**Kick-off memo: corded robotic pool cleaner**

A large pool-equipment brand wants an entry-level robot for home pools. It must clean floor and walls unattended. We will supply 20,000 a year, and the brand reopens our price every year, so factory cost must start at or below €95 without cable and supply unit.

The poolside supply unit exists. It gives 29 V DC, trips at 6.3 A and runs a 2.5 hour cycle. Its three-core floating cable is 15 m long, 8 mm across and 0.53 ohm.

**Targets**
- Running power: 105 W at the supply unit.
- Size: within 400 mm long, 330 wide and 350 high, without the cable and its sleeve.
- Dry mass: at most 6.5 kg without the cable.
- Coverage: 100 m² of floor and wall, twice in a cycle. It must free itself from corners.
- Flow: at least 9 m³/h, holding back particles of 0.1 mm.
- Debris: at least 2.5 litres and 1 kg wet. One person empties it at the poolside without tools.
- Brush change: by the owner, without tools.
- Lifting: 120 N at the hand grip, as the machine leaves the water half full.
- Environment: chlorinated water to 4 m depth, IP68, and storage in the sun.
- Safety: a 12 mm test finger must not reach the pump's moving parts from outside, nor with the filter removed.
- Cable anchorage: 100 N pull, to IEC 60335-1.

Layout, processes and suppliers are open. Please say which choices serve the cost aim.

The designer's answer:

## What the pool asks for

Covering 100 m² twice in 9,000 s needs 0.022 m²/s. A 180 mm brush must then travel at 0.12 m/s. I aim for 0.19 m/s, to leave time for turns and overlaps.

On a wall, the machine's underwater weight acts along the wall, so it must be small, and the water must press the machine on. Out of the water, the grip carries 120 N. At 4 m, the seals hold off 0.4 bar.

## Choosing the layout

| Question | Chosen | Alternative, and why it loses |
|---|---|---|
| Ground contact | Two toothed tracks | Four driven wheels need a separate chain or belt to the front axle. A track is that belt. |
| Drive | One gearmotor, with a ratchet for steering | Two gearmotors add 415 g, a seal and a driver. End to end with their noses they take 188 mm of the 190 between the side walls, leaving no room for seals. |
| Filter | Canister lifted out from above | A 2.5 litre tray under the floor, 190 x 200, is 66 high. The owner must turn over a wet machine to empty it. |
| Sealing | Both motors and the board in one block | Separate housings need more static seals and wet connectors. |

The single gearmotor is the main choice for the cost aim. It saves money overall only if the swivel it needs in the cable costs less than a second gearmotor with its seal and driver.

The canister stands in the middle over the floor inlet, with the motor block behind it and the brush ahead. The wheelbase is 250. The machine is 355 long over tracks, 293 wide over the wheel faces and about 315 high at the outlet.

## One motor, two tracks

The gearmotor gives 1 N m at 110 rpm. An 18-tooth pinion drives 56 teeth inside the right rear wheel:

- Wheel speed: 110 x 18/56 = 35 rpm, or 0.19 m/s at the track's 51.2 mm pitch radius.
- Track pull: 1 x 56/18 / 0.0512 = 61 N before losses. A brush torque of 0.4 N m takes 0.4/0.0455 = 9 N of it.
- Tooth force: 1/0.0135 = 74 N. Ribs tie the pinion's boss to the wheel's stub, to keep the teeth in mesh.

The right track turns the front axle and the brush. Going ahead, two pawls on that axle drive the left front wheel, so the machine runs straight. In reverse they ride over its 16 ratchet teeth, while two pawls on the chassis hold the left track. The machine swings about that track: 0.19/0.253 gives 43 degrees a second without slip, and I expect about 30.

The tracks are moulded 0.8 % short and stretched over fixed centres, which saves a tensioner. The rear wheels and the front axle run in moulded bushes, wet and without grease, instead of ball bearings. Both serve the cost aim.

## Moving water and staying on the wall

A 60 W motor turns a 65 mm propeller at 2,800 rpm in a 68 mm duct. Its 45 mm pitch would move 0.045 x 46.7 x 0.00316 m² = 6.6 l/s without slip, or 24 m³/h. The 9 m³/h target allows 62 % slip.

The outlet leans 34 degrees to the rear. With about 1,000 mm² open, 2.5 l/s leaves at 2.5 m/s and pushes back with 2.5 x 2.5 = 6 N. If the jet follows the outlet's lean, 5 N of this presses the tracks on and 3.5 N pushes ahead. Two foam floats of about 0.3 litre each leave an estimated 0.6 kg under water. Suction at the inlet adds grip.

The pump draws from inside the body, so every leak there bypasses the filter. O-rings close the tub round the motor tower and the plug. Ribs behind the tub's seam support the shell's flat sides against suction.

## Keeping the motors dry and cool

Case and cover close on a 3 mm cord in a 2.35 mm groove, a squeeze of 22 %. The gearmotor's shaft has one twin-lip seal. The faster pump shaft has two, with grease between them, and a slinger.

The pump motor takes 24 x 3.3 = 79 W and gives 59 W, so 20 W must leave as heat. Through up to 2 mm of gap filler at 2 W/mK this costs about 2 K, and through the 3 mm plastic tower about 18 K. That works only in water. A thermal protector covers running dry.

## Emptying, lifting and fingers

The bail unlocks the canister, lifts it and stays up on rubber spacers. The latch then opens the lid. A rubber flap keeps debris in when the pump stops.

Four screws from inside the shell hold the hand grip, 30 N each if they share 120 N evenly. Two screws at the shell's nose enter towers of the chassis.

Guard bars at most 8 mm apart cover the propeller's inlet side, also with the canister out. The outlet grille's bars leave about 9 mm.

## Materials and processes

At 20,000 a year moulds are justified for all plastic pieces, so clips, bosses and guides are moulded in. Walls are mostly 2.5 mm, with 0.6 degrees of draft.

| Pieces | Material | Process and what it asks |
|---|---|---|
| Chassis, tub, shell, handle, lid, bail, latch, cowl, scoop, side plates | ASA, for sun | Injection moulding; slides for side holes |
| Canister, guard, drums, caps | PP | Injection moulding; mesh laid in the canister's mould |
| Wheels, pawls, pinion, bushes | Acetal, for wet sliding | Injection moulding; most bores drafted |
| Motor case, cover, carrier, cable clamp | PBT-GF30 | Injection moulding; shaft seats bored in one set-up |
| Propeller | PA6-GF30 | Injection moulding |
| Tracks | TPU | Injection moulded endless |
| Brush mat; flaps | EPDM | Moulded; die cut |
| Floats | Closed-cell foam | Moulded |
| Front axle, drive shaft | Stainless 316 | Turned, flats milled |
| Stub axles | Stainless 316 | Cold headed, drilled, tapped |
| Coupling | Stainless steel | Sintered |
| Motor bracket | Galvanised steel, inside the dry block | Stamped and bent |
| Filter meshes | Woven fabric, 100 micron | Die cut |
| Latch spring | Stainless 304 | Coiled |
| Control board | FR4 | Soldered and coated |

Motors, seals, the 608 bearing, O-rings, plug, socket, sleeve, pins and screws are bought.

## The cable and the current

The cable enters through a scoop on the right, is held by a toothed clamp, passes ahead of the canister and runs along the left side to a keyed plug on the block. The three board connectors are of different series, so they can't be swapped.

In running, the motors take 24 x (3.3 + 0.8) = 98 W. With the cable's loss this is 3.6 A, or 105 W at the supply, before the board's own losses. At both current limits, 24 x (4.5 + 1.65) = 148 W needs 5.7 A.

## Building and servicing it

1. Build the motor block and test it with air.
2. Press stubs and drive bushes into the chassis, screw in the block and push in the drive shaft while the coupling is in view.
3. Fit tub, guard, scoop, cable and floats, then the shell with its handle.
4. Fit propeller and cowl from above.
5. Hold the drums in place, push the axle through, press in its bushes and wrap on the mat.
6. Fit pawls, wheels and side plates, stretch on the tracks and lower in the canister.

The brush mat unhooks by hand. Two screws free the cowl, and with its own screw out the propeller then comes out upward.

## Check against the brief

| Target | Verdict |
|---|---|
| 105 W; 6.3 A trip | Not shown: 105 W leaves nothing for the board's losses, so the pump's pulse width must be trimmed and the power measured; 5.7 A at both limits leaves 0.6 A for their tolerance, still to be worked out |
| 400 x 330 x 350 | Met: 355 x 293 x 315 |
| 6.5 kg | To be weighed; 5.5 kg expected |
| 100 m² twice; corners | 0.18 x 0.19 x 9,000 = 308 m² before overlaps; not unattended while the cable gathers twist; to be tested |
| 9 m³/h; wall climbing | To be tested |
| 0.1 mm | The mesh is 100 micron; leakage past it, at the seams and the bail's slots, to be tested |
| 2.5 litres, 1 kg | Volume met: 2.6 litres, about 3 with the lid's hollow; load to be tested |
| Emptying and brush change without tools | Emptying met: bail, latch and lid work by hand. The mat's hems hook in by hand too, but drawing a new one 2.4 % tight is to be tried; if too stiff, it must be moulded looser |
| 120 N lift; 100 N cable pull | To be tested |
| 4 m, IP68; life in chlorine and sun | To be tested |
| 12 mm finger | Met by the openings: 8 mm at the guard, about 9 mm between outlet bars; probe test to follow |
| €95 | Not costed; a priced parts list is needed before release; served by one drive motor, moulded bushes and no tensioner |

Trade-offs, of which the swivel, pinion, spring and seam stay open:

- The machine turns only in reverse and always the same way. Without a swivel, the cable gathers twist: at half a turn a minute, 75 full twists in a 2.5 hour cycle. Before release, a sealed swivel with slip rings must go into the floating cable and run full cycles in a pool; its place, turning torque and cost have to be worked out. The model doesn't have this swivel yet.
- The brush is geared to the track. Its tips move less than 10 % faster than the machine, so it wipes more than it scrubs.
- At the 2 N m stall, the pinion's tooth roots reach an estimated 60 MPa, near acetal's strength. The current limit must hold. At the rated 1 N m they still see about 30 MPa every turn, so fatigue has to be worked out, and the 8 mm teeth made wider or the pinion of a stronger material.
- The latch spring is 304, which chlorinated water can pit. It must change to 316, which the model doesn't have yet, and is a part to watch in the life test.
- The canister's frame shrinks after moulding and leaves the meshes slightly slack. Opened, it must be held in the hand.
- The shell's sides give an estimated 0.6 mm per kPa of suction, so the seam needs a test with a clogged filter, and more ribs if it opens.

design.py (build123d, millimetres) builds the pieces and their assembly, and ends with product, the parts list, where each made piece names the folder of its shop programs. Its other words: bodies: what moves as one, the first standing still; joins: how the copies of a body hold; joints: a tree, each at 0 in the pose drawn; after: joints that move first; holds_by: the pair that keeps a setting, or hand, or load; stops: copies that meet at the end of a range; couples: gears, screws, belts and cables; followers: pushed along until they touch; rolls: how it runs on the floor; springs: their two ends; cables: drawn only; order: each copy with the way it comes from, and how far; show: about six seconds of the product at work; comes_out: pulls right out; along: threaded on before the wire is fixed; pushed: stays until it is moved on; limbs: a latch, tab or flap that bends as part of its piece; yearly: how many are made in a year; spec: the ratings, loads, sizes and flows of such a product; drives: what moves each axis; tools: tool points with their payload. Part 1 of 4:

FILE: design.py
"""Corded, tracked pool cleaner. z up, the brush toward -y, the cable on the robot's right (-x)."""

import math
from functools import cache

from build123d import *


WALL = 2.5
DRAFT, SHUT_OFF = 0.6, 3  # the second where the mould's halves shut on each other
ROOT, TIGHT_ROOT, RIB_ROOT = 1.2, 0.8, 0.5  # inside radii: between walls, where a neighbour is near, and at ribs
SEAM = 0.3  # gap between covers
CLOSE = 0.05  # and where the pump would draw water through it
SCREW, SMALL_SCREW = 3.9, 2.9  # thread-forming, A4
PILOT, SMALL_PILOT = 3.1, 2.3
CLEAR, SMALL_CLEAR = 4.4, 3.2
BOSS, SMALL_BOSS = 8.5, 6.5
PIN = 4  # knurled to 4.2 where it is pressed in; the knurl is not drawn
PIN_PRESS, PIN_RUN = 3.95, 4.3

# Tracks and wheels
WHEELBASE = 250
FRONT_RIBS, REAR_RIBS, TRACK_TEETH = 32, 36, 90
TRACK_PITCH = 2 * WHEELBASE / (TRACK_TEETH - (FRONT_RIBS + REAR_RIBS) / 2)
TRACK_IN, TRACK_WIDTH, BAND, LUG, LUG_PAIRS = 109, 35, 3.4, 2.2, 20
TRACK_SHORT = 1.6  # at each end: the wheels stretch it 0.8 %, to about 24 N; it is drawn as moulded
LUG_CHAMFER, LUG_GROOVE = 1.9, 0.56  # the grooves from both edges end at that share of the width
TOOTH_HIGH, TOOTH_WIDE, TOOTH_MARGIN = 3, 3.6, 8
FRONT_R, REAR_R = (n * TRACK_PITCH / math.tau - BAND / 2 for n in (FRONT_RIBS, REAR_RIBS))
FRONT_Y, REAR_Y = -WHEELBASE / 2, WHEELBASE / 2
FRONT_Z, REAR_Z = FRONT_R + BAND + LUG, REAR_R + BAND + LUG
AXLES = ((FRONT_Y, FRONT_Z, FRONT_R), (REAR_Y, REAR_Z, REAR_R))
TRACK_Y, TRACK_BASE = FRONT_Y + TRACK_SHORT, WHEELBASE - 2 * TRACK_SHORT
TRACK_SLOPE = math.degrees(math.atan2(REAR_Z - FRONT_Z, TRACK_BASE))
WHEEL_WIDTH, WHEEL_LIP, RECESS_D, RECESS_Z = 36, 3.5, 20, 25
RIM_Z, RIM_HIGH, TRACK_PLAY = -2.5, 3, 0.5  # the wheels' inner rim
RIB_HIGH, RIB_WIDE, DRUM_WALL, REAR_HUB_Z, FRONT_KEY_Z = 3.3, 2.6, 2.2, 8, 6
BARB, BARB_WIDE, BARB_Z, BARB_TURN = 0.5, 4.4, 1.9, 22.5  # of the hub caps
BARB_SLIT, BARB_ARM, PRY_SLOT, GATE_SINK = 1.8, 7.5, (3.6, 1.6), 0.7
BARB_TIP_Z, BARB_RELIEF = 1.2, 0.7
AXLE, AXLE_FLAT, AXLE_HEX, AXLE_TAP, TAP_DEPTH, TAP_DRILL_DEPTH = 10, 3.5, 11, 5, 11, 14
BUSH_D, BUSH_FLAT, BUSH_LENGTH, BUSH_FLANGE_D, BUSH_FLANGE = 14, 6.3, 8, 17, 1.5
END_PLAY, FRONT_PLAY, WASHER_D, WASHER_T = 0.3, 0.6, 15, 1.2  # washer to ISO 7093
STUB_HEAD_D, STUB_HEAD, STUB_KNURL = 15, 2.5, 12

# Gear stage
MODULE, PINION_TEETH, RING_TEETH, GEAR_WIDTH, BACKLASH, TOOTH_ROOT = 1.5, 18, 56, 8, 0.3, 0.3
DRIVE_Y, DRIVE_Z = REAR_Y - MODULE * (RING_TEETH - PINION_TEETH) / 2, REAR_Z
PINION_X, COUPLING_X, COUPLING_D, COUPLING_GRIP, COUPLING_PLAY = 133, 70, 14, 11, 0.25
COUPLING_FLOAT, PINION_BUSH_GROW, DRIVE_BOSS_D = 0.4, 1.25, 21.4
PINION_ROOT = 0.4 * MODULE

# Steering clutch in the left front wheel
RATCHET_TEETH, RATCHET_HIGH, RATCHET_LAND, RATCHET_RAMP = 16, 1.5, 2, 12  # land and ramp in degrees
PAWL_ANGLE, PAWL_ROOT_Y, PAWL_T, PAWL_HIGH, PAWL_TURN, PAWL_FRAME = 42, -7, 1.8, 10, 5, (5, 15.5)
CHECK_Z, PAWL_Z, CHECK_SCREW = -4.5, 7, (15, -5)
JOURNAL_D, CLUTCH_HUB_Z = 13.2, 10

# Brush
BRUSH_LENGTH, BRUSH_R, MAT_R, BLADE, BLADE_ROWS = 180, 49.3, 32.5, 2, 18
TAB_PITCH, SLIT_ROOT, SLIT_TIP, SLIT_HOLE = 26.7, 4, 7.5, 3
DRUM_R, DRUM_LENGTH, DRUM_HUB, MAT_STRETCH = 30, 95, 40, 0.7
HEM_GAP, HEM_T, HEM_TOE, HEM_R = 1.4, 2.2, 1.6, (24.5, 27.1)
DRUM_VENT_D, DRUM_VENT_R, DRUM_DOG = 11, 19.5, (6, 2.5)

# Side plates
PLATE_X, PLATE_FLARE, PLATE_ENDS, PLATE_BULGE, PLATE_LEDGE_Z = 141, 3.5, (-104, 98), 4, 35
PLATE_SCREWS, PLATE_SEAT_X, WELL_D = [(-56, 54), (61, 54)], 112, 8.5
PLATE_GAP = 1.5
PLATE_RIB_Y, PLATE_RIB_Z, SHOE_Y, SHOE_Z = (-80, 72), 83, (-88, 84), BAND + LUG + TOOTH_HIGH + 0.6

# Chassis
CHASSIS_X, CHEEK_X, DECK_Z, RAIL_Z, RAIL_Y, NOSE_Y, LIP_Z = 99, 105.5, 107, 114, (40, 98), -152, 100
CHEEK_R, GUSSET_Y = (42, 52), -139
CHEEK_RIB, CHEEK_RIBS, BRIDGE_PITCH = 2.6, 8, 12
CHASSIS_IN, KINK_Z, FLOOR_Z, WELL_Y, TAIL_Y, TAIL_Z = 95.2, 12.5, 14, (-67.5, 17), 136.5, 100
INLET_Y, INLET, NECK, NECK_Z, CAN_SEAT = -20, (170, 26), (146, 22), (24, 37), (7.4, 9.6)
NECK_LEAD, GUIDE_X, GUIDE_Z, GUIDE_PLAY = 1.6, 68, (55, 85), 0.8
DRAIN_Y, DRAIN_D, DRAIN_PITCH, DRAINS, DRAIN_SCREW_Y = -47, 11, 20, 6, -61
FLAP_SCREW_PITCH, FLAP_BOSS, FLAP_T, FLAP_SQUEEZE, FLAP_HOLE, FLAP_CORNER = 50, 9, 1.5, 0.2, 3, 4
NOSE_SCREW, WAIST_SCREW, TAIL_SCREW = (84, -118), (78, 25.5), (88, 103)  # all driven from above
NOSE_SCREW_Z, TAIL_SCREW_Z, NOSE_TOWER_D, TAIL_TOWER_D, TOWER_BOSS = 226, 248, 20, 17, 13
TONGUE_AT, TONGUE = (50, -140), (2.2, 12)

# Body: (y, z) rows in the middle, at the shoulder and at the side
SHOULDER_X, SHOULDER_BLEND, SIDE_X, SIDE_LEAN = 128, 4, 137.5, 0.75
NOSE_SEAM_Z, TAIL_SEAM_Z, RIM_LINE = 117, 230, 4
SEAM_RIB_Y, SEAM_RIB, SEAM_RIB_LAP, SEAM_RIB_LEAD = (-114, -36, -4, 28, 60), (10, 1.6), 6, (3, 2)
SKIN = (
    [(-163.5, 117), (-162.5, 140), (-159, 170), (-151, 202), (-138, 226), (-119, 246), (-94, 262), (-60, 274), (-25, 281), (10, 284), (50, 284), (88, 280), (115, 269), (129, 252), (134, 230)],
    [(-152, 117), (-151, 140), (-148, 170), (-141, 199), (-129, 221), (-111, 239), (-88, 252), (-58, 262), (-24, 268), (10, 270), (45, 271), (75, 269), (98, 262), (110, 249), (114, 230)],
    [(-136, 117), (-135, 140), (-132, 170), (-125, 196), (-115, 215), (-101, 229), (-81, 241), (-53, 250), (-22, 256), (10, 259), (40, 260), (67, 259), (88, 254), (100, 245), (104, 230)])
BELLY = (
    [(-163.5, 117), (-163, 114), (-157, 107), (-75, 107), (-47, 108.5), (-10, 113), (25, 122), (57, 136), (85, 153), (106, 171), (121, 190), (130, 210), (134, 230)],
    [(-152, 117), (-151.5, 114), (-146, 107), (-75, 107), (-49, 108.5), (-15, 114), (17, 124), (46, 138), (70, 154), (89, 171), (103, 190), (111, 210), (114, 230)],
    [(-136, 117), (-135.5, 114), (-133, 110), (-75, 110), (-50, 112), (-17, 118), (14, 128), (42, 142), (65, 158), (82, 174), (94, 192), (101, 211), (104, 230)])
POCKET = [(137, -154, 52), (141, -144, 62), (150, -135, 68.5), (164, -128, 71.5), (182, -124.5, 72.5), (200, -123, 73), (220, -121.9, 73.5), (241, -120.9, 74), (262, -120, 74.5)]  # z, back, half width
POCKET_CORNER, POCKET_BLEND = (12, 13), 1.5

# Handle bar: (x, z, corner radius) of the left half
BAR = [(67, 204, 8), (78, 213, 6), (118, 213, 3.5), (106, 192, 60), (89, 172, 18)]
BAR_PROUD, BAR_EDGE, GRIP_X, GRIP_BACK_Y = 4.5, 1.5, 70, -146
BEVEL_X, BEVEL_TOP, BEVEL_SLOPE = 63, (-152.3, 203.7), 34  # the crescent along the grip's upper edge
BAR_SCREWS, BAR_SEAT_X, BAR_SEAT_Y, BAR_SEAT_Z, BAR_SEAT_T = [(83, 192), (93.5, 192)], (78, 99), -141, 186.5, 4

# Cable scoop: depth, then the (y, z) of its outline
SCOOP = [(-2, [(-52, 104), (-62, 148), (-75, 176), (-86, 186), (-92, 177), (-97.3, 148), (-100, 104)]),
         (13, [(-55, 104), (-62, 138), (-72, 160), (-81, 167), (-89, 160), (-92, 138), (-94, 104)]),
         (27, [(-60, 104), (-62, 118), (-67, 130), (-73, 134), (-79, 130), (-83, 118), (-85, 104)])]
SCOOP_FRAME, SCOOP_WALL, SCOOP_FOOT_Z = 4, 2, (108.5, 112.5)
SCOOP_EAR_Z, SCOOP_SCREWS = 122, [(-120, -45), (-120, -103)]
CABLE, CABLE_Y, CABLE_Z, CABLE_BEND = 8, -75, 118, 25
SLEEVE_D, SLEEVE_RIB, SLEEVE_RIBS, SLEEVE_GROOVE, SLEEVE_LEAN, SLEEVE_X = 11.5, 2.4, 48, 0.4, 16, -110
SLEEVE_TAPER = 8  # ribs
CLAMP_AT, CLAMP_SPAN, CLAMP_PITCH, CLAMP_BITE, SLEEVE_PRESS, SLEEVE_BEAD = (-45, -86), 20, 10, 1.1, 0.5, 0.5

# Lid and bail: (x, y, corner radius) of the left half
LID = [(61, -122, 12), (73.5, -135.5, 0), (111, -130, 20), (122.5, -111, 25), (122.5, 68, 1.5), (55, 84, 0)]
LID_FOOT_Z, LID_BED, LID_EDGE, PIPS = 222, 2.7, 0.9, [(3.5, (62, -104)), (2, (91, 27))]
HATCH = [(93, -110, 10), (93, -49, 3), (116.5, -49, 3), (116.5, 59, 3), (58, 77, 0)]
BAIL_X, BAIL_TIP_Y, BAIL_CORNER_Y, BAIL_T, BAIL_PLAY = (98, 111), -43, (37, 55), 4, 0.5
ARCH = [(44, 51, 305), (71, 58, 312)]  # y, half span, top
ARCH_FOOT_Z, ARCH_T, ARCH_RIB, ARCH_RIB_PITCH = 280, 2.8, 2.2, 6.5
KNUCKLE_X, KNUCKLE_AT, KNUCKLE_D = 91.5, (-17, 268), 16
BAIL_Y, BAIL_Z, BAIL_TURN, SLOT_Y = -22, 261, 90, (-46, -7, 4)
HOOK_AT, HOOK_SLOPE, HOOK_PAD_Z, HOOK_TOE, HOOK_FOOT_Z, HOOK_PLAY = (-31.5, 233), 20, 264.5, 13, 225, 1
CATCH_X, CATCH_Y, CATCH_T = 104, (-41, -29), 3.2
SHUTTER_DEPTH = 1.5  # of the webs on the bail that shut its slots
SNAP_Y, SNAP_Z, SNAP_T, SNAP_BITE, SNAP_TURN = (10, 18), 257, 1.45, 0.7, 5
DRAG = (3.5, 9, 6.5)  # bore, diameter and free length of the rubber that grips each bail pin between eye and hook
HINGE_X, HINGE_Y, HINGE_Z, LID_TURN, LUG_R, LUG_T = 58, -102, 236, 106, 5, 3.4
TAB_WIDTH, TAB_Y, TAB_Z = 36, (0, 22), 285.5
LATCH_Y, LATCH_Z, LATCH_FLOOR_Z, LATCH_LEG, LATCH_T, LATCH_BITE, LATCH_TURN = 17, 275, 269, 24, 3.2, 2.5, 8
TAB_T, LATCH_SLOPE, LATCH_PLAY, LATCH_BARB, VENT_Y = 3.5, 10, 0.7, 16, (9.6, 11.6)
FINGER_X, FINGER_Z, FINGER_PLAY, FINGER_LEAD = (13.4, 16), 245, 0.6, (1.5, 3)
SPRING_Y, SPRING_D, SPRING_WIRE, SPRING_FREE = 6, 7, 0.6, 20

# Canister, 3 litres
CAN_Z, CAN_HALF, CAN_FRONT, CAN_REAR = (28, 250), (85.5, 88), (-48, -86), (10, 14.5)
CAN_WALL, CAN_LIP, CAN_CORNER, THROAT_Z, THROAT_Y, THROAT_LEAD, FLAP_SCREW_Y = 2, 3, 8, 66, (-27.2, -7), 1.8, -31.5
MESH_T, MESH_Z, MESH_HALF, MESH_BAR, MESH_LAP = 0.4, (72, 208), 75, 7, 4

# Outlet
PUMP_Y, COWL_D, COWL_SHOULDER_Z, COWL_MOUTH, MOUTH_SIZE, COWL_TILT = 84, 79, 283.5, (102, 302.5), (54, 48), 34
DUCT_D, DUCT_Z, VANE_Z, VANE_PITCH, GRILLE_PITCH = 68, (214, 279), 264, 13, 11
COWL_SCREW, COWL_EAR_Z, COWL_EAR, COWL_EAR_T, COWL_EAR_PLAY = (45, 94), 270, 11, 3, 0.5
GUARD_BARS, GUARD_BAR, GUARD_SOCKET, GUARD_LEAD, GUARD_PLAY = 24, 2, 4, 2.5, 0.4

# Floats: under water they leave about 0.6 kg on the tracks
FLOAT_X, FLOAT_POST_D, FLOAT_WIDTH, FLOAT_Z, FLOAT_TAIL = 116, 15, 30, (163, 217, 254), ((46, 128), (22, 90))
FLOAT_Y, FLOAT_POST_Y = (-34, 43), (-18, 7)
FLOAT_POSTS = [(side * FLOAT_X, y) for side in (-1, 1) for y in FLOAT_POST_Y]

# Motor block
CASE_X, CASE_Y, CASE_CORNER, CASE_WALL, CASE_ROUND = (-58, 76), (49, 119), 10, 3, 3
CASE_FLOOR_Z, SEAL_Z, PLATEAU_Z, FLANGE, FLANGE_T = 33, 84, 112, 15, 4.2
CORD, GROOVE_AT, GROOVE_WIDE, GROOVE_DEEP = 3, 4.2, 4, 2.35
CASE_FEET, FOOT_D = [(x, y) for x in (-46, 64) for y in (57, 111)], 9
CASE_SCREW_OUT = 10.5
CASE_SCREWS = [(x, y) for x in (-52, -11, 29, 70) for y in (CASE_Y[0] - CASE_SCREW_OUT, CASE_Y[1] + CASE_SCREW_OUT)]
CASE_SCREWS += [(CASE_X[0] - CASE_SCREW_OUT, 74), (CASE_X[1] + CASE_SCREW_OUT, PUMP_Y)]
SHAFT, SHAFT_FLAT, SEAL_D, SEAL_T = 8, 3, 24, 7  # lip seal 8 x 24 x 7
BEARING_D, BEARING_T, BEARING_PRESS = 22, 7, 0.06  # 608
GEARMOTOR_X, GEARMOTOR_D, GEARBOX_LENGTH, GEARMOTOR_LENGTH, GEARMOTOR_PCD, GEARMOTOR_PILOT, GEARMOTOR_SHAFT = -51, 36, 27, 84, 28, 22, 29
GEARMOTOR_CAN, GEARMOTOR_NOSE = 35, 10  # the nose holds its output bearings
BRACKET_T, BRACKET_R, BRACKET_Y, BRACKET_Z, BRACKET_END_X, BRACKET_SCREWS = 2, 19, (52, 74), 45, -10, [(-38, 58), (-38, 68), (-18, 63)]
PUMP_D, PUMP_Z, PUMP_SCREW_PITCH, PUMP_TAG_Y, TOWER_D, PAD_Z, FILL_X = 52, (100, 180), 36, 17, 56, (115, 175), 27
BEARING_Z, PUMP_SEAL_Z, SOCKET_X, SOCKET_D, PLUG_D, PLUG_Z = 187.5, 195, 57, 16, 24, (121, 160)
CARRIER_T, CARRIER_SCREW, BOARD_SCREW = 3, (31, 22), (46, 22)
BOARD_SIZE, BOARD_CORNER, BOARD_T, BOARD_Z = (102, 54), 4, 1.6, 90
SUPPLY_PLUG, PUMP_PLUG, DRIVE_PLUG = (44, -9, 3.96), (44, 8, 5.5), (30, 20, 2.5)  # place on the board and pitch: JST VH, Mini-Fit Jr, JST XH
PROP_Z, PROP_D, PROP_PITCH, PROP_BLADES, PROP_SPAN, PROP_HUB, PROP_SHAFT, PROP_FLAT = 220, 65, 45, 3, 84, (14, 16), 6, 2.5
SLINGER, SLINGER_Z = (7.5, 24, 2), 211
COLLAR_D, COLLAR_Z, COLLAR_LEAD = (68.5, 26.1), (116.5, 136.5), 1  # of the tub, round the pump's tower and round the plug
SOCKET_RING, TOWER_RING, PLUG_RING, RING_Z = (17, 2), (61, 3), (19, 4), (120, 138.5)

SIDES = (-1, 1)
PUMP_AT = (0, PUMP_Y)
ORIGIN = (0, 0)


def lean(height, angle=DRAFT):
    return height * math.tan(math.radians(angle))


def rod(d, start, end, draft=0.0):
    """A round post or core pin, d across at its start, that narrows by the draft."""
    way = Vector(end) - Vector(start)
    base = Plane(origin=start, z_dir=way)
    if not draft:
        return Solid.make_cylinder(d / 2, way.length, base)
    return Solid.make_cone(d / 2, d / 2 - lean(way.length, draft), way.length, base)


def post(d, at, z0, z1, draft=DRAFT):
    return rod(d, (*at, z0), (*at, z1), draft)


def block(x, y, z):
    return Solid.make_box(abs(x[1] - x[0]), abs(y[1] - y[0]), abs(z[1] - z[0]), Plane((min(x), min(y), min(z))))


def rounded(corners):
    """A face in the XY plane from (x, y) or (x, y, radius) corners."""
    with BuildSketch(mode=Mode.PRIVATE) as sketch:
        with BuildLine():
            Polyline([c[:2] for c in corners], close=True)
        make_face()
        for x, y, *radius in corners:
            if radius and radius[0]:
                fillet(sketch.vertices().sort_by_distance((x, y, 0))[0], radius[0])
    return upward(sketch.face())


def upward(face):
    return face if face.normal_at().Z > 0 else -face


def rectangle(x, y, radius=0):
    return rounded([(x[0], y[0], radius), (x[1], y[0], radius), (x[1], y[1], radius), (x[0], y[1], radius)])


def both_halves(corners):
    return corners + [(-x, *rest) for x, *rest in reversed(corners)]


def grown(points, by, closed=True):
    """The outline moved to its right by that much; corner radii follow."""
    out = []
    for k, (x, y, *radius) in enumerate(points):
        legs = [(points[i % len(points)], points[(i + 1) % len(points)]) for i in (k - 1, k) if closed or 0 <= i < len(points) - 1]
        normals = [Vector(b[1] - a[1], a[0] - b[0]).normalized() for a, b in legs]
        shift = (normals[0] + normals[-1]) * (by / (1 + normals[0].dot(normals[-1])))
        turn = math.copysign(1, normals[0].cross(normals[-1]).Z)
        out.append((x + shift.X, y + shift.Y, *(r and max(r + by * turn, 0.5) for r in radius)))
    return out


def prism(face, start, end, draft=0.0, plane=Plane.XY):
    """The face drawn along the plane's normal from start to end; it narrows by the draft."""
    high = Vector(0, 0, abs(end - start))
    solid = Solid.extrude_taper(face, high, draft) if draft else Solid.extrude(face, high)
    return plane.offset(start) * (solid if end > start else solid.mirror(Plane.XY))


def turned(corners):
    """A solid of revolution about z from (r, z) or (r, z, radius) corners."""
    return Solid.revolve(Plane.XZ * rounded(corners), 360, Axis.Z)


def flatted(d, flat):
    """A round with one flat, that far from its centre toward +y."""
    x = math.sqrt(d * d / 4 - flat * flat)
    return upward(Face(Wire([Edge.make_three_point_arc((-x, flat), (0, -d / 2), (x, flat)), Edge.make_line((x, flat), (-x, flat))])))


def two_flats(d, flat):
    """A round with a flat that far from its centre on either side in y."""
    x = math.sqrt(d * d / 4 - flat * flat)
    return upward(Face(Wire([edge for s in SIDES for edge in (Edge.make_three_point_arc((s * x, -s * flat), (s * d / 2, 0), (s * x, s * flat)), Edge.make_line((s * x, s * flat), (-s * x, s * flat)))])))


def outward(side, x, y, z, turn=0):
    """On a transverse axis, z pointing outward on that side."""
    return Plane((side * x, y, z), x_dir=(0, 1, 0), z_dir=(side, 0, 0)).location * Rot(Z=turn)


def hexagon(across_flats):
    return rounded([tuple(Vector(across_flats / math.sqrt(3), 0).rotate(Axis.Z, 60 * k))[:2] for k in range(6)])


def gear(teeth, root, tip, thicker):
    """Involute teeth of 20 degrees between two radii; one tooth points along +x."""
    pitch = MODULE * teeth / 2
    base = pitch * math.cos(math.radians(20))
    involute = lambda r: math.tan(a := math.acos(min(base / r, 1))) - a
    half = lambda r: (math.pi * MODULE / 2 + thicker) / (2 * pitch) + involute(pitch) - involute(r)
    spot = lambda r, k, side: Vector(r, 0).rotate(Axis.Z, math.degrees(math.tau * k / teeth + side * half(r)))
    edges = []
    for k in range(teeth):
        edges += [Edge.make_three_point_arc(*(spot(r, k, -1) for r in (root, pitch, tip))), Edge.make_line(spot(tip, k, -1), spot(tip, k, 1)),
                  Edge.make_three_point_arc(*(spot(r, k, 1) for r in (tip, pitch, root))), Edge.make_line(spot(root, k, 1), spot(root, k + 1, -1))]
    return upward(Face(Wire(edges)))


def mirrored(solids):
    return [*solids, *(s.mirror(Plane.YZ) for s in solids)]


def around(solid, count, start=0):
    return [solid.rotate(Axis.Z, start + 360 * k / count) for k in range(count)]


def pair(at):
    return [(side * at[0], at[1]) for side in SIDES]


def centred(size, y=0, radius=0, grow=0):
    return rectangle((-size[0] / 2 - grow, size[0] / 2 + grow), (y - size[1] / 2 - grow, y + size[1] / 2 + grow), radius and radius + grow)


def row(count, pitch):
    return [pitch * (k - (count - 1) / 2) for k in range(count)]


def corners_of(half, y=0):
    return [(i * half[0], y + j * half[1]) for i in SIDES for j in SIDES]


def inside_corners(builder, select=Select.LAST):
    """The edges in which two faces meet in a sharp inside corner; by default only those of the last feature."""
    wanted, normals, corners = set(builder.edges(select)), {}, ShapeList()
    for face in builder.faces():
        for edge in (edge for edge in face.edges() if edge in wanted and edge.length):
            normal = face.normal_at(edge @ 0.5)
            if edge in normals and normal.cross(normals[edge]).dot(edge % 0.5) < -0.1:
                corners.append(edge)
            normals[edge] = normal
    return corners


def round_root(edge):
    """Picks the foot of a boss or tower, but not that of a pilot hole."""
    return edge.is_closed and edge.length > math.pi * CLEAR


def level_at(height, axis=Axis.Z):
    """Picks the edges that lie flat at that height along the axis."""
    return lambda edge: all(abs((edge @ share).dot(axis.direction) - height) < 0.01 for share in (0, 0.4, 1))


# ---------------------------------------------------------------- the body's surfaces

def side_x(z):
    return SIDE_X - lean(z - DECK_Z, SIDE_LEAN)


def hull(middle, shoulder, side):
    """One solid from its sections: crowned between the shoulders, with a band from each shoulder to the flat side."""
    crown = Solid.make_loft([shoulder.mirror(Plane.YZ), middle, shoulder])
    band = Solid.make_loft([shoulder, side], ruled=True)
    inner = lambda face: face.bounding_box().size.X < 0.1
    faces = [f for f in band.faces() if not inner(f)]
    return Solid(Shell([f for f in crown.faces() if not inner(f)] + faces + [f.mirror(Plane.YZ) for f in faces])).fix()


def section(points, x_at, straight, closing_z):
    """A closed outline: lines through the first points, a spline through the rest, and a return at closing_z."""
    spots = [Vector(x_at(z), y, z) for y, z in points]
    ends = [Vector(x_at(closing_z), p.Y + way * lean(abs(closing_z - p.Z), 1), closing_z) for p, way in ((spots[-1], 1), (spots[0], -1))]
    corners = [spots[-1], *ends, *spots[:straight + 1]]
    curve = spots[straight:]
    steps = [0.0]
    for a, b in zip(run := (SKIN if closing_z < DECK_Z else BELLY)[1][straight:], run[1:]):
        steps.append(steps[-1] + math.dist(a, b))
    return Wire([Edge.make_spline(curve, parameters=steps), *(Edge.make_line(a, b) for a, b in zip(corners, corners[1:]))])


@cache
def skin(depth=0.0):
    """The upper body, that far under its outside."""
    stations = (lambda z: 0, lambda z: SHOULDER_X - depth * 0.6, lambda z: side_x(z) - depth)
    return hull(*(section(grown(rows, depth * share, False), x_at, 0, DECK_Z - 10 - depth) for rows, share, x_at in zip(SKIN, (1, 0.9, 0.33), stations)))


@cache
def belly(depth=0.0):
    """The lower body, that far inside; the inner sides flare for the core."""
    flare = lambda z: side_x(z) - depth * (1.75 - 1.15 * (z - DECK_Z) / (TAIL_SEAM_Z - DECK_Z))
    stations = (lambda z: 0, lambda z: SHOULDER_X - depth / 4, flare)
    return hull(*(section(grown(rows, -depth * share, False), x_at, 3, TAIL_SEAM_Z + 10 + depth) for rows, share, x_at in zip(BELLY, (1, 1, 0.6), stations)))


@cache
def under_seam(lift=0.0, line=RIM_LINE):
    """All that lies under the seam between tub and shell."""
    arc = [(y, z + lift) for y, z in grown(BELLY[2][3:], -line, False)]
    arc[0], arc[-1] = (arc[0][0], BELLY[2][3][1] + line + lift), (arc[-1][0], TAIL_SEAM_Z + min(lift, 3))
    step = BELLY[2][2][0]
    with BuildPart() as part:
        with BuildSketch(Plane.YZ):
            with BuildLine():
                Spline(arc)
                Polyline(arc[-1], (250, arc[-1][1]), (250, 0), (-250, 0), (-250, NOSE_SEAM_Z + lift), (step - 1.5, NOSE_SEAM_Z + lift), (step + 1.5, arc[0][1]), arc[0])
            make_face()
        extrude(amount=250, both=True)
    return part.solid()


@cache
def pocket(grow=0.0):
    """The hand pocket in the nose."""
    narrow, short = POCKET_CORNER
    with BuildPart() as part:
        for k, (z, back, half) in enumerate(POCKET):
            corners = both_halves([(half + 2, -185, 0), (half, back - short, 20), (half - narrow, back, 10)])
            with BuildSketch(Plane.XY.offset(z - grow * max(1 - k / 4, 0))):
                add(rounded(grown(corners, grow * min(0.5 + k / 5, 1))))
        loft()
    return part.solid()


def plan(corners, grow=0.0, z=(200, 300), draft=0.0):
    return prism(rounded(grown(both_halves(corners), grow)), *z, draft)


def scoop_outline(points, grow):
    """A face in (y, z): an arch through the points, grown by that much."""
    arch = grown(points, grow, False)
    arch[0], arch[-1] = (arch[0][0], points[0][1] - grow), (arch[-1][0], points[0][1] - grow)
    spots, steps = [Vector(p) for p in arch], [0, 2.6, 4.8, 6, 7.2, 9.4, 12]
    legs = [(spots[k + 1] - spots[k]) / steps[1] for k in (0, -2)]
    return upward(Face(Wire([Edge.make_spline(spots, tangents=legs, parameters=steps, scale=False), Edge.make_line(arch[-1], arch[0])])))


def scoop_frame(grow=0.0):
    """The scoop's outer edge; its front runs straight, for the shell's draft."""
    return scoop_outline(SCOOP[0][1], SCOOP_FRAME + grow)


@cache
def scoop_hollow(grow=0.0):
    depths = [SCOOP[0][0] - (grow == 0), SCOOP[1][0], SCOOP[2][0] + grow]
    return Solid.make_loft([Plane.YZ.offset(depth - SIDE_X) * scoop_outline(points, grow).outer_wire() for depth, (_, points) in zip(depths, SCOOP)])


# ---------------------------------------------------------------- shell, tub and their fittings

SEAT_TOP_Z = BAR_SEAT_Z + 45


def bar_seats(grow=0.0):
    """Two recesses behind the handle's ends."""
    back = BAR_SEAT_Y + lean(SEAT_TOP_Z - BAR_SEAT_Z) + grow * BAR_SEAT_T / WALL
    return mirrored([prism(rectangle((BAR_SEAT_X[0] - 2 * grow - 0.3, BAR_SEAT_X[1] + grow), (-175, back)), SEAT_TOP_Z, BAR_SEAT_Z - grow, DRAFT)])


@cache
def lid_bed(grow=0.0):
    """The shallow bed that the lid lies in."""
    outline = plan(LID, 2 * SEAM + 0.6 + grow, (300, LID_FOOT_Z - 2 * SEAM - grow), DRAFT)
    return outline - post(COWL_D + 4 - 2 * grow, PUMP_AT, 200, 310) - skin(LID_BED + grow)


@cache
def shell_room(wall=WALL):
    """The inside of the shell, without its bosses."""
    with BuildPart() as part:
        add(skin(wall))
        add(pocket(wall), mode=Mode.SUBTRACT)
        fillet(max(part.faces(), key=lambda f: f.area).inner_wires()[0].edges(), ROOT)
        add(lid_bed(wall), mode=Mode.SUBTRACT)
        add(bar_seats(wall), mode=Mode.SUBTRACT)
    return part.solid()


def scoop_notch(grow):
    return prism(scoop_frame(grow), -SIDE_X - 50, -SIDE_X + 6, plane=Plane.YZ)


def on_hook(y, above=0.0):
    """A point of the hook's face, or that far above it. The face stands square to the bail's pivot, so that a load can't turn the bail."""
    return y, HOOK_AT[1] + above / math.cos(math.radians(HOOK_SLOPE)) - lean(y - HOOK_AT[0], HOOK_SLOPE)


def over_hook(above):
    return prism(rounded([on_hook(-60, above), on_hook(-10, above), (-10, 300), (-60, 300)]), CATCH_X - 10, SIDE_X, plane=Plane.YZ)


def catch_wedges():
    """Seen from the side each catch widens upward; the mould shuts along those edges."""
    return mirrored([prism(rectangle((CATCH_X - 1, SIDE_X), CATCH_Y), HOOK_FOOT_Z, 290, -SHUT_OFF)])


def catch_rooms():
    """The room over each catch, in which the bail's tip swings."""
    return mirrored([prism(rectangle((CATCH_X - 5, HATCH[2][0] - 0.1), (CATCH_Y[0] - 5, CATCH_Y[1] + 5)), 290, HOOK_FOOT_Z, DRAFT) & over_hook(HOOK_PLAY + CATCH_T)])


def bar_holes(start=BAR_SEAT_Y - 1):
    return mirrored([rod(CLEAR, (x, start, z), (x, BAR_SEAT_Y + BAR_SEAT_T + 0.5, z)) for x, z in BAR_SCREWS])


SHELL_SEATS = [(at, z) for spot, z in ((NOSE_SCREW, NOSE_SCREW_Z), (TAIL_SCREW, TAIL_SCREW_Z)) for at in pair(spot)]


def shell_wells(grow=0.0):
    """Two under the lid and two in the tail."""
    return [post(WELL_D + 0.7 + 1.9 * grow, at, z + 30, z + WALL - grow) for at, z in SHELL_SEATS]


def tongue_outlines(grow=0.0):
    return [Pos(*at) * centred(TONGUE, grow=grow) for at in pair(TONGUE_AT)]


def tongues():
    """They pass through tub and chassis, and take the handle's pull there."""
    return [prism(outline, DECK_Z - 1, POCKET[2][0], -DRAFT) + prism(outline, DECK_Z - 1, DECK_Z - WALL, 20) for outline in tongue_outlines()]


def tongue_slots():
    return [prism(outline, DECK_Z - WALL - 0.5, DECK_Z + WALL + 0.5) for outline in tongue_outlines(SEAM)]


def screw_tower(d, at, foot, top, depth=0.0):
    """A hollow tower with a boss for one of the shell's screws; with a depth, its hollow."""
    tower = post(d - 2 * depth, at, foot - depth, top - TOWER_BOSS - depth, 1)
    return tower if depth else tower + post(BOSS + 0.3, at, top - TOWER_BOSS - 1, top) - post(PILOT, at, top, top - TOWER_BOSS + 1)


def duct(grow=0.0):
    return post(DUCT_D + 6.8 + 2 * grow, PUMP_AT, COWL_SHOULDER_Z + 3, DUCT_Z[0] - 5 * grow)


def cowl_ears(z0, z1, grow=0.0):
    """One on each side of the cowl, where the water's lift can't tip it; they widen upward, as the mould shuts on their sides."""
    (x, y), half = COWL_SCREW, COWL_EAR / 2 + grow + lean(z0 - COWL_EAR_Z, SHUT_OFF)
    ear = rounded([(DUCT_D / 2 - 4, y - half), (x + half, y - half, half - 1), (x + half, y + half, half - 1), (DUCT_D / 2 - 4, y + half)])
    return mirrored([prism(ear, z0, z1, -SHUT_OFF)])


def cowl_wells(grow=0.0):
    """The cowl's ears and screws lie sunk in them."""
    return cowl_ears(COWL_EAR_Z - grow, COWL_SHOULDER_Z, COWL_EAR_PLAY + grow)


@cache
def make_shell():
    foot, top = DUCT_Z
    with BuildPart() as room:  # duct, bosses, wells, tongues and their ribs
        add(shell_room())
        add([duct(), *shell_wells(WALL)], mode=Mode.SUBTRACT)
        fillet(room.edges(Select.LAST).filter_by(GeomType.BSPLINE).filter_by(round_root), TIGHT_ROOT)
        behind_seats = lambda edge: edge.length > 20 and BAR_SEAT_Z - 3 < (edge @ 0.5).Z < BAR[0][1] and POCKET[4][2] < abs((edge @ 0.5).X) < BAR_SEAT_X[1] + 3 and (edge @ 0.5).Y > -149
        fillet(room.edges().filter_by(GeomType.BSPLINE).filter_by(behind_seats), TIGHT_ROOT)
        add([*tongues(), *cowl_wells(WALL), *(post(BOSS, at, COWL_EAR_Z, COWL_EAR_Z - 13) for at in pair(COWL_SCREW))], mode=Mode.SUBTRACT)
        add([prism(rectangle((x - 0.6, x + 0.6), (-170, y)), NOSE_SEAM_Z + 2, POCKET[2][0], -DRAFT) for x, y in pair(TONGUE_AT)], mode=Mode.SUBTRACT)
    with BuildPart() as shell:
        add(skin())
        fillet(shell.edges().filter_by(lambda e: abs(abs(e.center().X) - SHOULDER_X) < 0.01).sort_by(SortBy.LENGTH)[-2:], SHOULDER_BLEND)
        add(pocket(), mode=Mode.SUBTRACT)
        fillet(max(shell.faces(), key=lambda f: f.area).inner_wires()[0].edges(), POCKET_BLEND)
        add(under_seam(CLOSE) - [post(TONGUE[1] + 3, at, DECK_Z - 5, 165, 0) for at in pair(TONGUE_AT)] - post(DUCT_D + 10, PUMP_AT, foot - 1, 250, 0), mode=Mode.SUBTRACT)
        add(room.part, mode=Mode.SUBTRACT)
        add(lid_bed(), mode=Mode.SUBTRACT)
        add(bar_seats(), mode=Mode.SUBTRACT)
        fillet(inside_corners(shell).filter_by(GeomType.LINE), TIGHT_ROOT)
        add(scoop_notch(2 * CLOSE), mode=Mode.SUBTRACT)
        add(plan(HATCH, 0, (250, 300)) - post(COWL_D + 6, PUMP_AT, 310, 190) + plan(HATCH[:2], 0, (240, 251)), mode=Mode.SUBTRACT)
        add(mirrored([prism(rectangle((CATCH_X, HATCH[2][0] + 3), (-60, -10)), 275, HOOK_FOOT_Z, DRAFT) & catch_wedges()[0] & over_hook(HOOK_PLAY) & skin(LID_BED + 1)]))
        add(catch_rooms(), mode=Mode.SUBTRACT)
        catches = inside_corners(shell, Select.ALL).filter_by(lambda edge: 12 < edge.length < 20 and CATCH_Y[0] < (edge @ 0.5).Y < CATCH_Y[1])
        fillet(catches.filter_by(lambda edge: abs(abs((edge @ 0.5).X) - HATCH[2][0]) > SEAM), ROOT)
        add(post(DUCT_D + 5.6, PUMP_AT, 250, top))
        corners = inside_corners(shell, Select.ALL)
        fillet([corners.sort_by_distance(spot)[0] for spot in ((0, PUMP_Y + DUCT_D / 2, top), (0, POCKET[-2][1], POCKET[-2][0]))], TIGHT_ROOT)
        fillet(inside_corners(shell, Select.ALL).sort_by(SortBy.LENGTH)[-2:], ROOT)  # inside the shoulders
        add([post(DUCT_D + 0.6, PUMP_AT, foot - 1, VANE_Z), post(DUCT_D + 0.4, PUMP_AT, COWL_SHOULDER_Z + 5, VANE_Z)], mode=Mode.SUBTRACT)
        add([well - post(DUCT_D + 5.2, PUMP_AT, 250, 290) for well in cowl_wells()], mode=Mode.SUBTRACT)
        add([post(PILOT, at, COWL_EAR_Z, COWL_EAR_Z - 11.5) for at in pair(COWL_SCREW)], mode=Mode.SUBTRACT)
        add(shell_wells() + [post(CLEAR, at, z - 1, z + WALL + 1, 0) for at, z in SHELL_SEATS], mode=Mode.SUBTRACT)
        add(bar_holes(), mode=Mode.SUBTRACT)
    return shell.part


def tub_opening(grow=0.0):
    """Where the canister passes into the chassis."""
    half, front, rear = CHASSIS_IN - 2 + grow, WELL_Y[0] + 2.7 - grow, WELL_Y[1] - 2.7 + grow
    return prism(rectangle((-half, half), (front, rear), 4 + grow), 135, DECK_Z - 5 - (WALL - grow), DRAFT)


LEDGE_Y = WELL_Y[1] + 0.8


def tub_ledge():
    """Cut off at the deck, it lies on the rim of the chassis' well and shuts the gap to it."""
    half = CHASSIS_IN + 1.8
    return prism(rounded([(-half, WELL_Y[0] + 7.5), (half, WELL_Y[0] + 7.5), (half, LEDGE_Y, 6), (-half, LEDGE_Y, 6)]), DECK_Z - 2, 130, -DRAFT)


def tub_wells(grow=0.0):
    """Collars for the O-rings on the pump's tower and on the plug, and the wells of the two waist screws."""
    less, r, (foot, lead) = WALL - grow, COLLAR_D[1] / 2 + grow, (COLLAR_Z[1], RING_Z[1] + 3 - grow / 3)
    plug_well = turned([(0, foot - less), (r - lean(lead - foot + less), foot - less), (r, lead), (r + 1.4, lead + 4), (r + 1.4 + lean(185 - lead - 4), 185), (0, 185)])
    return [post(COLLAR_D[0] + 2 * grow, PUMP_AT, 205, COLLAR_Z[0] - less), Pos(SOCKET_X, PUMP_Y) * plug_well,
            *(post(WELL_D + 1 + 1.9 * grow, at, 135, DECK_Z + less) for at in pair(WAIST_SCREW))]


def tub_towers(depth=0.0):
    """Hollow towers for the two tail screws and the floats."""
    foot, top, _ = FLOAT_Z
    return [*(screw_tower(TAIL_TOWER_D, at, 165, TAIL_SCREW_Z, depth) for at in pair(TAIL_SCREW)),
            *(post(FLOAT_POST_D + 5 - 1.8 * depth, at, DECK_Z - 2, foot - depth) + post(FLOAT_POST_D - 1.8 * depth, at, foot - 5, top - depth) for at in FLOAT_POSTS)]


def seam_rib(y):
    """It stands behind the shell's flat side and bears it against the suction."""
    seam = max(point.Z for point, _ in under_seam().find_intersection_points(Axis((0, y, 0), (0, 0, 1))))
    x, top, (high, wide) = side_x(seam) - WALL - SEAM, seam + SEAM_RIB_LAP, SEAM_RIB_LEAD
    lead_in = prism(rounded([(x - 2 * wide, top + high), (x + wide, top - 2 * high), (x + wide, top + high)]), -y - WALL, -y + WALL, plane=Plane.XZ)
    return (prism(Pos(x - SEAM_RIB[0] / 2, y) * centred(SEAM_RIB), top, seam - 15, -DRAFT) - lead_in) & belly(WALL / 2)


CLAMP_SCREWS = [(CLAMP_AT[0] + x, y) for x, y in corners_of((CLAMP_PITCH, CLAMP_SPAN / 2), CLAMP_AT[1])]


@cache
def make_tub():
    floor = DECK_Z + WALL
    with BuildPart() as tub:
        add(belly())
        add(under_seam(), mode=Mode.INTERSECT)
        add(tub_opening(WALL) - belly(WALL / 2))
        fillet(inside_corners(tub), RIB_ROOT)
        add(tub_ledge() - belly(WALL / 2))
        fillet(inside_corners(tub).filter_by(GeomType.BSPLINE).filter_by(lambda edge: edge.length > 5), ROOT)
        add(block((-CHEEK_X, CHEEK_X), (WELL_Y[0] + 7, PUMP_Y), (DECK_Z - 5, DECK_Z)) - tub_opening(WALL), mode=Mode.SUBTRACT)
        add([*tub_wells(WALL), *(prism(Pos(x, LEDGE_Y) * centred((5, 3)), DECK_Z, 130, -DRAFT) for x, _ in pair(WAIST_SCREW))])
        fillet(inside_corners(tub).filter_by(lambda edge: edge.length > 25 and abs((edge @ 0.5).Y - WAIST_SCREW[1]) < WELL_D and (edge @ 0.5).Z < 130), RIB_ROOT)
        add(belly(WALL), mode=Mode.SUBTRACT)
        collars = lambda edge: edge.geom_type == GeomType.BSPLINE and (edge @ 0.5).Y > WAIST_SCREW[1] + 10 and abs((edge @ 0.5).X) < CHASSIS_X
        creases = lambda edge: edge.length > 50 and ((edge @ 0.5).Y < TONGUE_AT[1] or abs((edge @ 0.5).X) > SHOULDER_X)
        fillet(inside_corners(tub, Select.ALL).filter_by(lambda edge: collars(edge) or creases(edge)), ROOT)
        add([tower & (belly(WALL / 2) + block((-99, 99), (0, 115), (TAIL_SEAM_Z, 300))) for tower in tub_towers()])
        add([post(BOSS, at, DECK_Z, SCOOP_EAR_Z) & belly(WALL / 2) for at in SCOOP_SCREWS])
        add([post(SMALL_BOSS + 1.5, at, floor - 1, CABLE_Z) for at in CLAMP_SCREWS])
        fillet(inside_corners(tub, Select.ALL).filter_by(round_root), ROOT)
        add([prism(Pos(CLAMP_AT[0] + x, CLAMP_AT[1]) * centred((2, CLAMP_SPAN)), floor - 1, CABLE_Z - CABLE / 2 + CLAMP_BITE, DRAFT) for x in row(3, CLAMP_PITCH)])
        add(tub_towers(WALL), mode=Mode.SUBTRACT)
        fillet(inside_corners(tub).filter_by(round_root), ROOT)
        add([tub_opening(), *tub_wells()], mode=Mode.SUBTRACT)
        add(post(COLLAR_D[0] - 2 * lean(205 - COLLAR_Z[0]) + 1.6 * COLLAR_LEAD, PUMP_AT, COLLAR_Z[0], COLLAR_Z[0] + 2 * COLLAR_LEAD, 39), mode=Mode.SUBTRACT)
        add([scoop_hollow(SCOOP_WALL + 2 * CLOSE), scoop_notch(2 * CLOSE), *tongue_slots()], mode=Mode.SUBTRACT)
        add([post(d, at, DECK_Z - 1, floor + 1, 0) for d, spot in ((NOSE_TOWER_D + 2 * SEAM, NOSE_SCREW), (CLEAR, WAIST_SCREW)) for at in pair(spot)], mode=Mode.SUBTRACT)
        add([post(NOSE_TOWER_D + 2 * (SEAM + ROOT), at, DECK_Z - SEAM, DECK_Z + ROOT + SEAM, 45) for at in pair(NOSE_SCREW)], mode=Mode.SUBTRACT)
        add([post(PILOT, at, SCOOP_EAR_Z, floor + 1) for at in SCOOP_SCREWS] + [post(SMALL_PILOT, at, CABLE_Z, floor + 0.3) for at in CLAMP_SCREWS], mode=Mode.SUBTRACT)
        add(mirrored([seam_rib(y) for y in SEAM_RIB_Y]) + [seam_rib(CABLE_Y)])  # on the right the scoop stands there
    return tub.part


def bar_prism(inset=0.0):
    """The handle's outline along y; its outside narrows toward the front, and so does its hollow."""
    return prism(rounded(grown(both_halves(BAR)[::-1], -inset)), 125, 170, DRAFT, Plane.XZ)


def grip_room(grow=0.0):
    """Where the handle reaches back into the pocket."""
    return prism(rectangle((-GRIP_X - 1 - grow, GRIP_X + 1 + grow), (160, 225)), 175, -GRIP_BACK_Y - grow, SHUT_OFF, Plane.XZ)


def grip_bevel(depth=0.0):
    """A flat across the curved edge of the grip leaves a crescent."""
    (y, z), shift = BEVEL_TOP, depth / math.cos(math.radians(BEVEL_SLOPE))
    corners = [(y + shift - lean(20, BEVEL_SLOPE), z - 20), (y + shift, z, BAR_EDGE), (y + shift + 3, z + 0.2), (y + shift + 3, z + 5), (y - 20, z + 5)]
    return prism(rounded(corners), -BEVEL_X, BEVEL_X, plane=Plane.YZ)


@cache
def make_handle():
    seat = BAR_SEAT_Y
    with BuildPart() as bar:
        add(bar_prism())
        add(skin(-BAR_PROUD), mode=Mode.INTERSECT)
        fillet(max(bar.faces().filter_by(GeomType.BSPLINE), key=lambda f: f.area).edges(), BAR_EDGE)
        add(skin(-SEAM) - grip_room(), mode=Mode.SUBTRACT)
        add((bar_prism(WALL) & skin(WALL - BAR_PROUD)) - grip_bevel(WALL - 0.3), mode=Mode.SUBTRACT)  # hollow, ribs and bosses
        fillet(inside_corners(bar).filter_by(lambda edge: edge.length > 10), TIGHT_ROOT)
        ribs = [prism(rectangle((x - 0.9, x + 0.9), (BAR[-1][1] + 1.2, BAR[0][1] - 1.2)), 165, -GRIP_BACK_Y + 1, DRAFT, Plane.XZ) for x in row(6, 24)]
        bosses = mirrored([rod(BOSS, (x, -160, z), (x, seat, z), DRAFT) for x, z in BAR_SCREWS])
        add(Compound(ribs) & skin(WALL / 2 - BAR_PROUD))
        fillet(inside_corners(bar).filter_by(lambda edge: edge.length > 15), RIB_ROOT)
        add(Compound(bosses) & skin(WALL / 2 - BAR_PROUD))
        fillet(inside_corners(bar).filter_by(lambda edge: edge.length > 15), RIB_ROOT)
        add(grip_bevel(), mode=Mode.SUBTRACT)
        add(mirrored([rod(PILOT, (x, seat, z), (x, seat - 10, z), DRAFT) for x, z in BAR_SCREWS]), mode=Mode.SUBTRACT)
    return bar.part


def scoop_holes(top=SCOOP_EAR_Z + WALL + 1):
    return [post(CLEAR, at, SCOOP_EAR_Z - 0.5, top, 0) for at in SCOOP_SCREWS]


SCOOP_FACE_X, SCOOP_EAR_X = -SIDE_X - 0.6, -SIDE_X + 5.5


def scoop_ears(start):
    (x, rear), (_, front) = SCOOP_SCREWS
    return prism(rectangle((front - 5, rear + 5), (SCOOP_EAR_Z - 0.15, SCOOP_EAR_Z + WALL + 0.15)), start, x + 5, DRAFT, Plane.YZ)


def under_scoop():
    """Its foot follows the tub's underside up to the rim."""
    (inner, outer), back = SCOOP_FOOT_Z, SCOOP[2][0] + SCOOP_WALL + 1 - SIDE_X
    foot = [(back, inner - lean(back + SHOULDER_X, SHUT_OFF)), (-SHOULDER_X, inner), (SCOOP_FACE_X, outer), (SCOOP_FACE_X - 5, outer + 1)]
    return prism(rounded([*foot, (SCOOP_FACE_X - 5, 80), (back, 80)]), 0, 150, plane=Plane.XZ)


@cache
def make_scoop():
    face = SCOOP_FACE_X
    with BuildPart() as scoop:
        add(prism(scoop_frame(), face, face + 2.8, plane=Plane.YZ))
        add(scoop_hollow(SCOOP_WALL) & block((face + 1, 0), (-150, 0), (90, 200)))
        add(scoop_ears(face + 2) - (block((face, SCOOP_EAR_X), (-150, 0), (90, 200)) - prism(scoop_frame(), face, 0, plane=Plane.YZ)))
        add(scoop_hollow(), mode=Mode.SUBTRACT)
        add(under_scoop(), mode=Mode.SUBTRACT)
        add(rod(SLEEVE_D - SLEEVE_PRESS, (-120, CABLE_Y, CABLE_Z), (-100, CABLE_Y, CABLE_Z)), mode=Mode.SUBTRACT)
        add(scoop_holes(), mode=Mode.SUBTRACT)
    return scoop.part

@cache
def make_cable_clamp():
    """A saddle whose two teeth bend and bite the cable between three ribs of the tub."""
    r, length = CABLE / 2 - 0.1, 2 * CLAMP_PITCH + 8
    with BuildPart() as clamp:
        with BuildSketch(Plane.YZ):
            Rectangle(CLAMP_SPAN + 8, WALL, align=(Align.CENTER, Align.MIN))
            Circle(r + WALL)
            Circle(r, mode=Mode.SUBTRACT)
            Rectangle(CLAMP_SPAN, CABLE, align=(Align.CENTER, Align.MAX), mode=Mode.SUBTRACT)
        extrude(amount=length / 2 + 1, both=True)
        add(prism(centred((length, CLAMP_SPAN + 8), radius=2), 0, 8, 3), mode=Mode.INTERSECT)
        add([prism(Pos(x, 0) * centred((2.4, CABLE - 1.5)), r + 0.3, CABLE / 2 - CLAMP_BITE, 15) for x in row(2, CLAMP_PITCH)])
        add([post(SMALL_CLEAR, at, 0, 5, 0) for at in corners_of((CLAMP_PITCH, CLAMP_SPAN / 2))], mode=Mode.SUBTRACT)
    return clamp.part


def float_body(side):
    """Closed-cell foam: a bar on two posts of the tub, and a tail beside the duct."""
    (foot, waist, top), (front, rear), (across, along) = FLOAT_Z, FLOAT_Y, FLOAT_TAIL
    with BuildPart() as foam:
        with BuildSketch(Plane.XY.offset(waist)):
            with Locations((side * FLOAT_X, (front + rear) / 2)):
                RectangleRounded(FLOAT_WIDTH, rear - front, 6)
        extrude(amount=foot - waist, taper=1)
        add(prism(rectangle(sorted(side * x for x in across), along, 6), waist, top, 1))
        fillet(foam.edges().group_by(Axis.Z)[0] + foam.edges().group_by(Axis.Z)[-1], 3)
        add([post(FLOAT_POST_D - 0.6, at, foot, waist, 1) for at in FLOAT_POSTS], mode=Mode.SUBTRACT)
    return foam.part


@cache
def make_right_float():
    return float_body(-1)


@cache
def make_left_float():
    return float_body(1)


MOUTH = Plane((0, *COWL_MOUTH)).rotated((-COWL_TILT, 0, 0))


@cache
def cowl_body(depth=0.0):
    r = COWL_D / 2 - depth
    level = lambda z: Plane((*PUMP_AT, z))
    rings = [Wire.make_circle(r + 0.9, level(240 - depth)), Wire.make_circle(r, level(COWL_SHOULDER_Z)), Wire.make_ellipse(*(size / 2 - depth * 1.1 for size in MOUTH_SIZE), MOUTH.offset(depth / 50))]
    return Solid.make_loft(rings, ruled=True)


@cache
def make_cowl():
    """Its three vanes reach down into the duct; with the cowl off, the propeller comes out upward."""
    bars = [prism(centred((70, 2.2), COWL_MOUTH[0] + y), 320, 280, DRAFT) & prism(centred((90, 90)), -7, 0, plane=MOUTH) for y in row(3, GRILLE_PITCH)]
    room = post(DUCT_D - 1, PUMP_AT, COWL_SHOULDER_Z + 2, VANE_Z) + post(COWL_D + 5, PUMP_AT, COWL_SHOULDER_Z + 1.5, 320, 0)
    vanes = [prism(Pos(x, 0) * centred((2.8, 90), PUMP_Y), 320, VANE_Z, DRAFT) & room for x in row(3, VANE_PITCH)]
    with BuildPart() as cowl:
        add(cowl_body())
        fillet(cowl.faces().sort_by(Axis.Z)[-1].edges(), 1.5)
        add(cowl_ears(COWL_EAR_Z, COWL_EAR_Z + COWL_EAR_T))
        fillet(inside_corners(cowl).filter_by(level_at(COWL_EAR_Z + COWL_EAR_T)), ROOT)
        add([cowl_body(WALL), skin(-SEAM) - cowl_ears(COWL_EAR_Z, COWL_SHOULDER_Z)], mode=Mode.SUBTRACT)
        add([vane & cowl_body(WALL - 0.5) for vane in vanes])  # grille and vanes
        fillet(inside_corners(cowl).filter_by(lambda edge: edge.length > 20), RIB_ROOT)
        add([bar & cowl_body(WALL - 0.5) for bar in bars])
        fillet(inside_corners(cowl).filter_by(GeomType.LINE).filter_by(lambda edge: edge.length > 6), RIB_ROOT)
        add([post(CLEAR, at, COWL_EAR_Z - 1, COWL_EAR_Z + COWL_EAR_T + 1, 0) for at in pair(COWL_SCREW)], mode=Mode.SUBTRACT)
    return cowl.part


# ---------------------------------------------------------------- canister, lid, bail and latch

def can_section(z, inset=0.0):
    """Half width, front and rear of the canister at that height."""
    share = (z - CAN_Z[0]) / (CAN_Z[1] - CAN_Z[0])
    half, front, rear = (a + (b - a) * share for a, b in (CAN_HALF, CAN_FRONT, CAN_REAR))
    return half - inset, front + inset, rear - inset


def can_outline(z, inset=0.0):
    half, front, rear = can_section(z, inset)
    return rectangle((-half, half), (front, rear), CAN_CORNER - inset)


def can_body(inset=0.0):
    return Solid.make_loft([Pos(Z=z) * can_outline(z, inset).outer_wire() for z in (CAN_Z[0] + inset, CAN_Z[1] + inset)], ruled=True)


def throat(inset=0.0):
    return prism(centred(NECK, INLET_Y, 4, WALL + 1 + CAN_WALL - inset), CAN_Z[0] + 1 - inset, THROAT_Z - inset, DRAFT)


def mesh_planes():
    """The inner faces of the front, rear, right and left wall; each normal points outward, from the foot of the mesh."""
    (half, front, rear), (high_half, high_front, high_rear) = (can_section(z, CAN_WALL) for z in MESH_Z)
    rise, z = MESH_Z[1] - MESH_Z[0], MESH_Z[0]
    return [Plane((0, front, z), x_dir=(1, 0, 0), z_dir=(0, -rise, high_front - front)), Plane((0, rear, z), x_dir=(-1, 0, 0), z_dir=(0, rise, rear - high_rear)),
            *(Plane((side * half, 0, z), x_dir=(0, side, 0), z_dir=(side * rise, 0, half - high_half)) for side in SIDES)]


def mesh_outline(wall, inset=0.0):
    """Corners of the mesh of that wall, in its plane."""
    rise = MESH_Z[1] - MESH_Z[0]
    if wall < 2:
        return grown([(-MESH_HALF, 0), (MESH_HALF, 0), (MESH_HALF, rise), (-MESH_HALF, rise)], -inset)
    (_, front, rear), (_, high_front, high_rear) = (can_section(z, CAN_CORNER + 1) for z in MESH_Z)
    corners = grown([(front, 0), (rear, 0), (high_rear, rise), (high_front, rise)], -inset)
    return corners if wall == 3 else [(-x, y) for x, y in reversed(corners)]


def mesh_windows(wall):
    rise = MESH_Z[1] - MESH_Z[0]
    bars = [rectangle((-100, 100), (rise * k / 3 - MESH_BAR / 2, rise * k / 3 + MESH_BAR / 2)) for k in (1, 2)]
    bars += [rectangle((x - MESH_BAR / 2, x + MESH_BAR / 2), (0, rise)) for x in row(3, MESH_HALF / 2) if wall < 2]
    return [upward(f) for f in (rounded(mesh_outline(wall, MESH_LAP)) - bars).faces()]


def through_wall(wall, face, start, length):
    """The face, in the plane of that wall's mesh, drawn outward and level."""
    plane = mesh_planes()[wall]
    return Solid.extrude(plane.offset(start) * face, Vector(plane.z_dir.X, plane.z_dir.Y).normalized() * length)


@cache
def make_wide_mesh():
    """Woven, 100 microns."""
    with BuildPart() as mesh:
        with BuildSketch():
            Polygon(*mesh_outline(0), align=None)
        extrude(amount=MESH_T)
    return mesh.part


@cache
def make_side_mesh():
    with BuildPart() as mesh:
        with BuildSketch():
            Polygon(*mesh_outline(3), align=None)
        extrude(amount=MESH_T)
    return mesh.part


def mesh_places():
    front, rear, right, left = (plane.location for plane in mesh_planes())
    return [front, rear, right * Pos(Z=MESH_T) * Rot(Y=180), left]


def meshes():
    return [place * mesh.solid() for place, mesh in zip(mesh_places(), [make_wide_mesh()] * 2 + [make_side_mesh()] * 2)]


FLAP_SCREWS, DRAIN_SCREWS = ([(x, y) for x in row(3, FLAP_SCREW_PITCH)] for y in (FLAP_SCREW_Y, DRAIN_SCREW_Y))
LIP_Y = CAN_REAR[1] + CAN_LIP


def on_lip(y, below=0.0):
    """A point under the canister's rear lip, which slopes so that a load draws the latch in."""
    return y, CAN_Z[1] - CAN_LIP - lean(y - CAN_REAR[1], LATCH_SLOPE) - below


HINGE_LUG_TOP = [(CAN_FRONT[1] - CAN_LIP, CAN_Z[1] - 1), (HINGE_Y - LUG_R, HINGE_Z + LUG_R - 1)]


def hinge_holes(d, end=HINGE_X + 10):
    return mirrored([rod(d, (HINGE_X - 7, HINGE_Y, HINGE_Z), (end, HINGE_Y, HINGE_Z))])


@cache
def make_canister():
    top, foot = CAN_Z[1], MESH_Z[1] + 4
    cheek = prism(rounded([(CAN_FRONT[1] + 0.5, top - 1), *HINGE_LUG_TOP, (HINGE_Y - LUG_R + 0.2, HINGE_Z - LUG_R), (can_section(foot)[1] + 1, foot)]), -80, 80, plane=Plane.YZ)
    with BuildPart() as can:
        add(can_body())
        add(prism(can_outline(top, -CAN_LIP), top - CAN_LIP, top))
        add(prism(rounded([on_lip(CAN_REAR[1] - 1), on_lip(LIP_Y), (LIP_Y, top - 1), (CAN_REAR[1] - 1, top - 1)]), -LATCH_LEG / 2 - 2, LATCH_LEG / 2 + 2, plane=Plane.YZ))
        for x in (HINGE_X - LUG_T - 0.5, HINGE_X + LUG_T + 0.5):
            add(mirrored([prism(rectangle((x - LUG_T / 2, x + LUG_T / 2), (-120, -70)), top, foot - 1, DRAFT) & cheek]))
        add(can_body(CAN_WALL), mode=Mode.SUBTRACT)
        add(throat())
        add(throat(CAN_WALL), mode=Mode.SUBTRACT)
        add(prism(centred(NECK, INLET_Y, 4, WALL + 1 + THROAT_LEAD), CAN_Z[0], CAN_Z[0] + THROAT_LEAD + 0.5, 45), mode=Mode.SUBTRACT)
        add(prism(rectangle((-NECK[0] / 2, NECK[0] / 2), THROAT_Y, 6), THROAT_Z - 5, THROAT_Z + 1), mode=Mode.SUBTRACT)
        add([post(SMALL_BOSS + 0.7, at, THROAT_Z - 1, THROAT_Z - FLAP_BOSS) for at in FLAP_SCREWS])
        add([post(SMALL_PILOT, at, THROAT_Z, THROAT_Z - FLAP_BOSS) for at in FLAP_SCREWS], mode=Mode.SUBTRACT)
        add([through_wall(wall, window, 0.1, 4) for wall in range(4) for window in mesh_windows(wall)], mode=Mode.SUBTRACT)
        add([prism(rounded(mesh_outline(wall)), -0.5, MESH_T, plane=plane) for wall, plane in enumerate(mesh_planes())], mode=Mode.SUBTRACT)
        add(hinge_holes(PIN_PRESS), mode=Mode.SUBTRACT)
    return can.part


INLET_FLAP = (NECK[0] + 6, NECK[1] + 12), FLAP_SCREW_Y - INLET_Y  # size, and where its holes lie
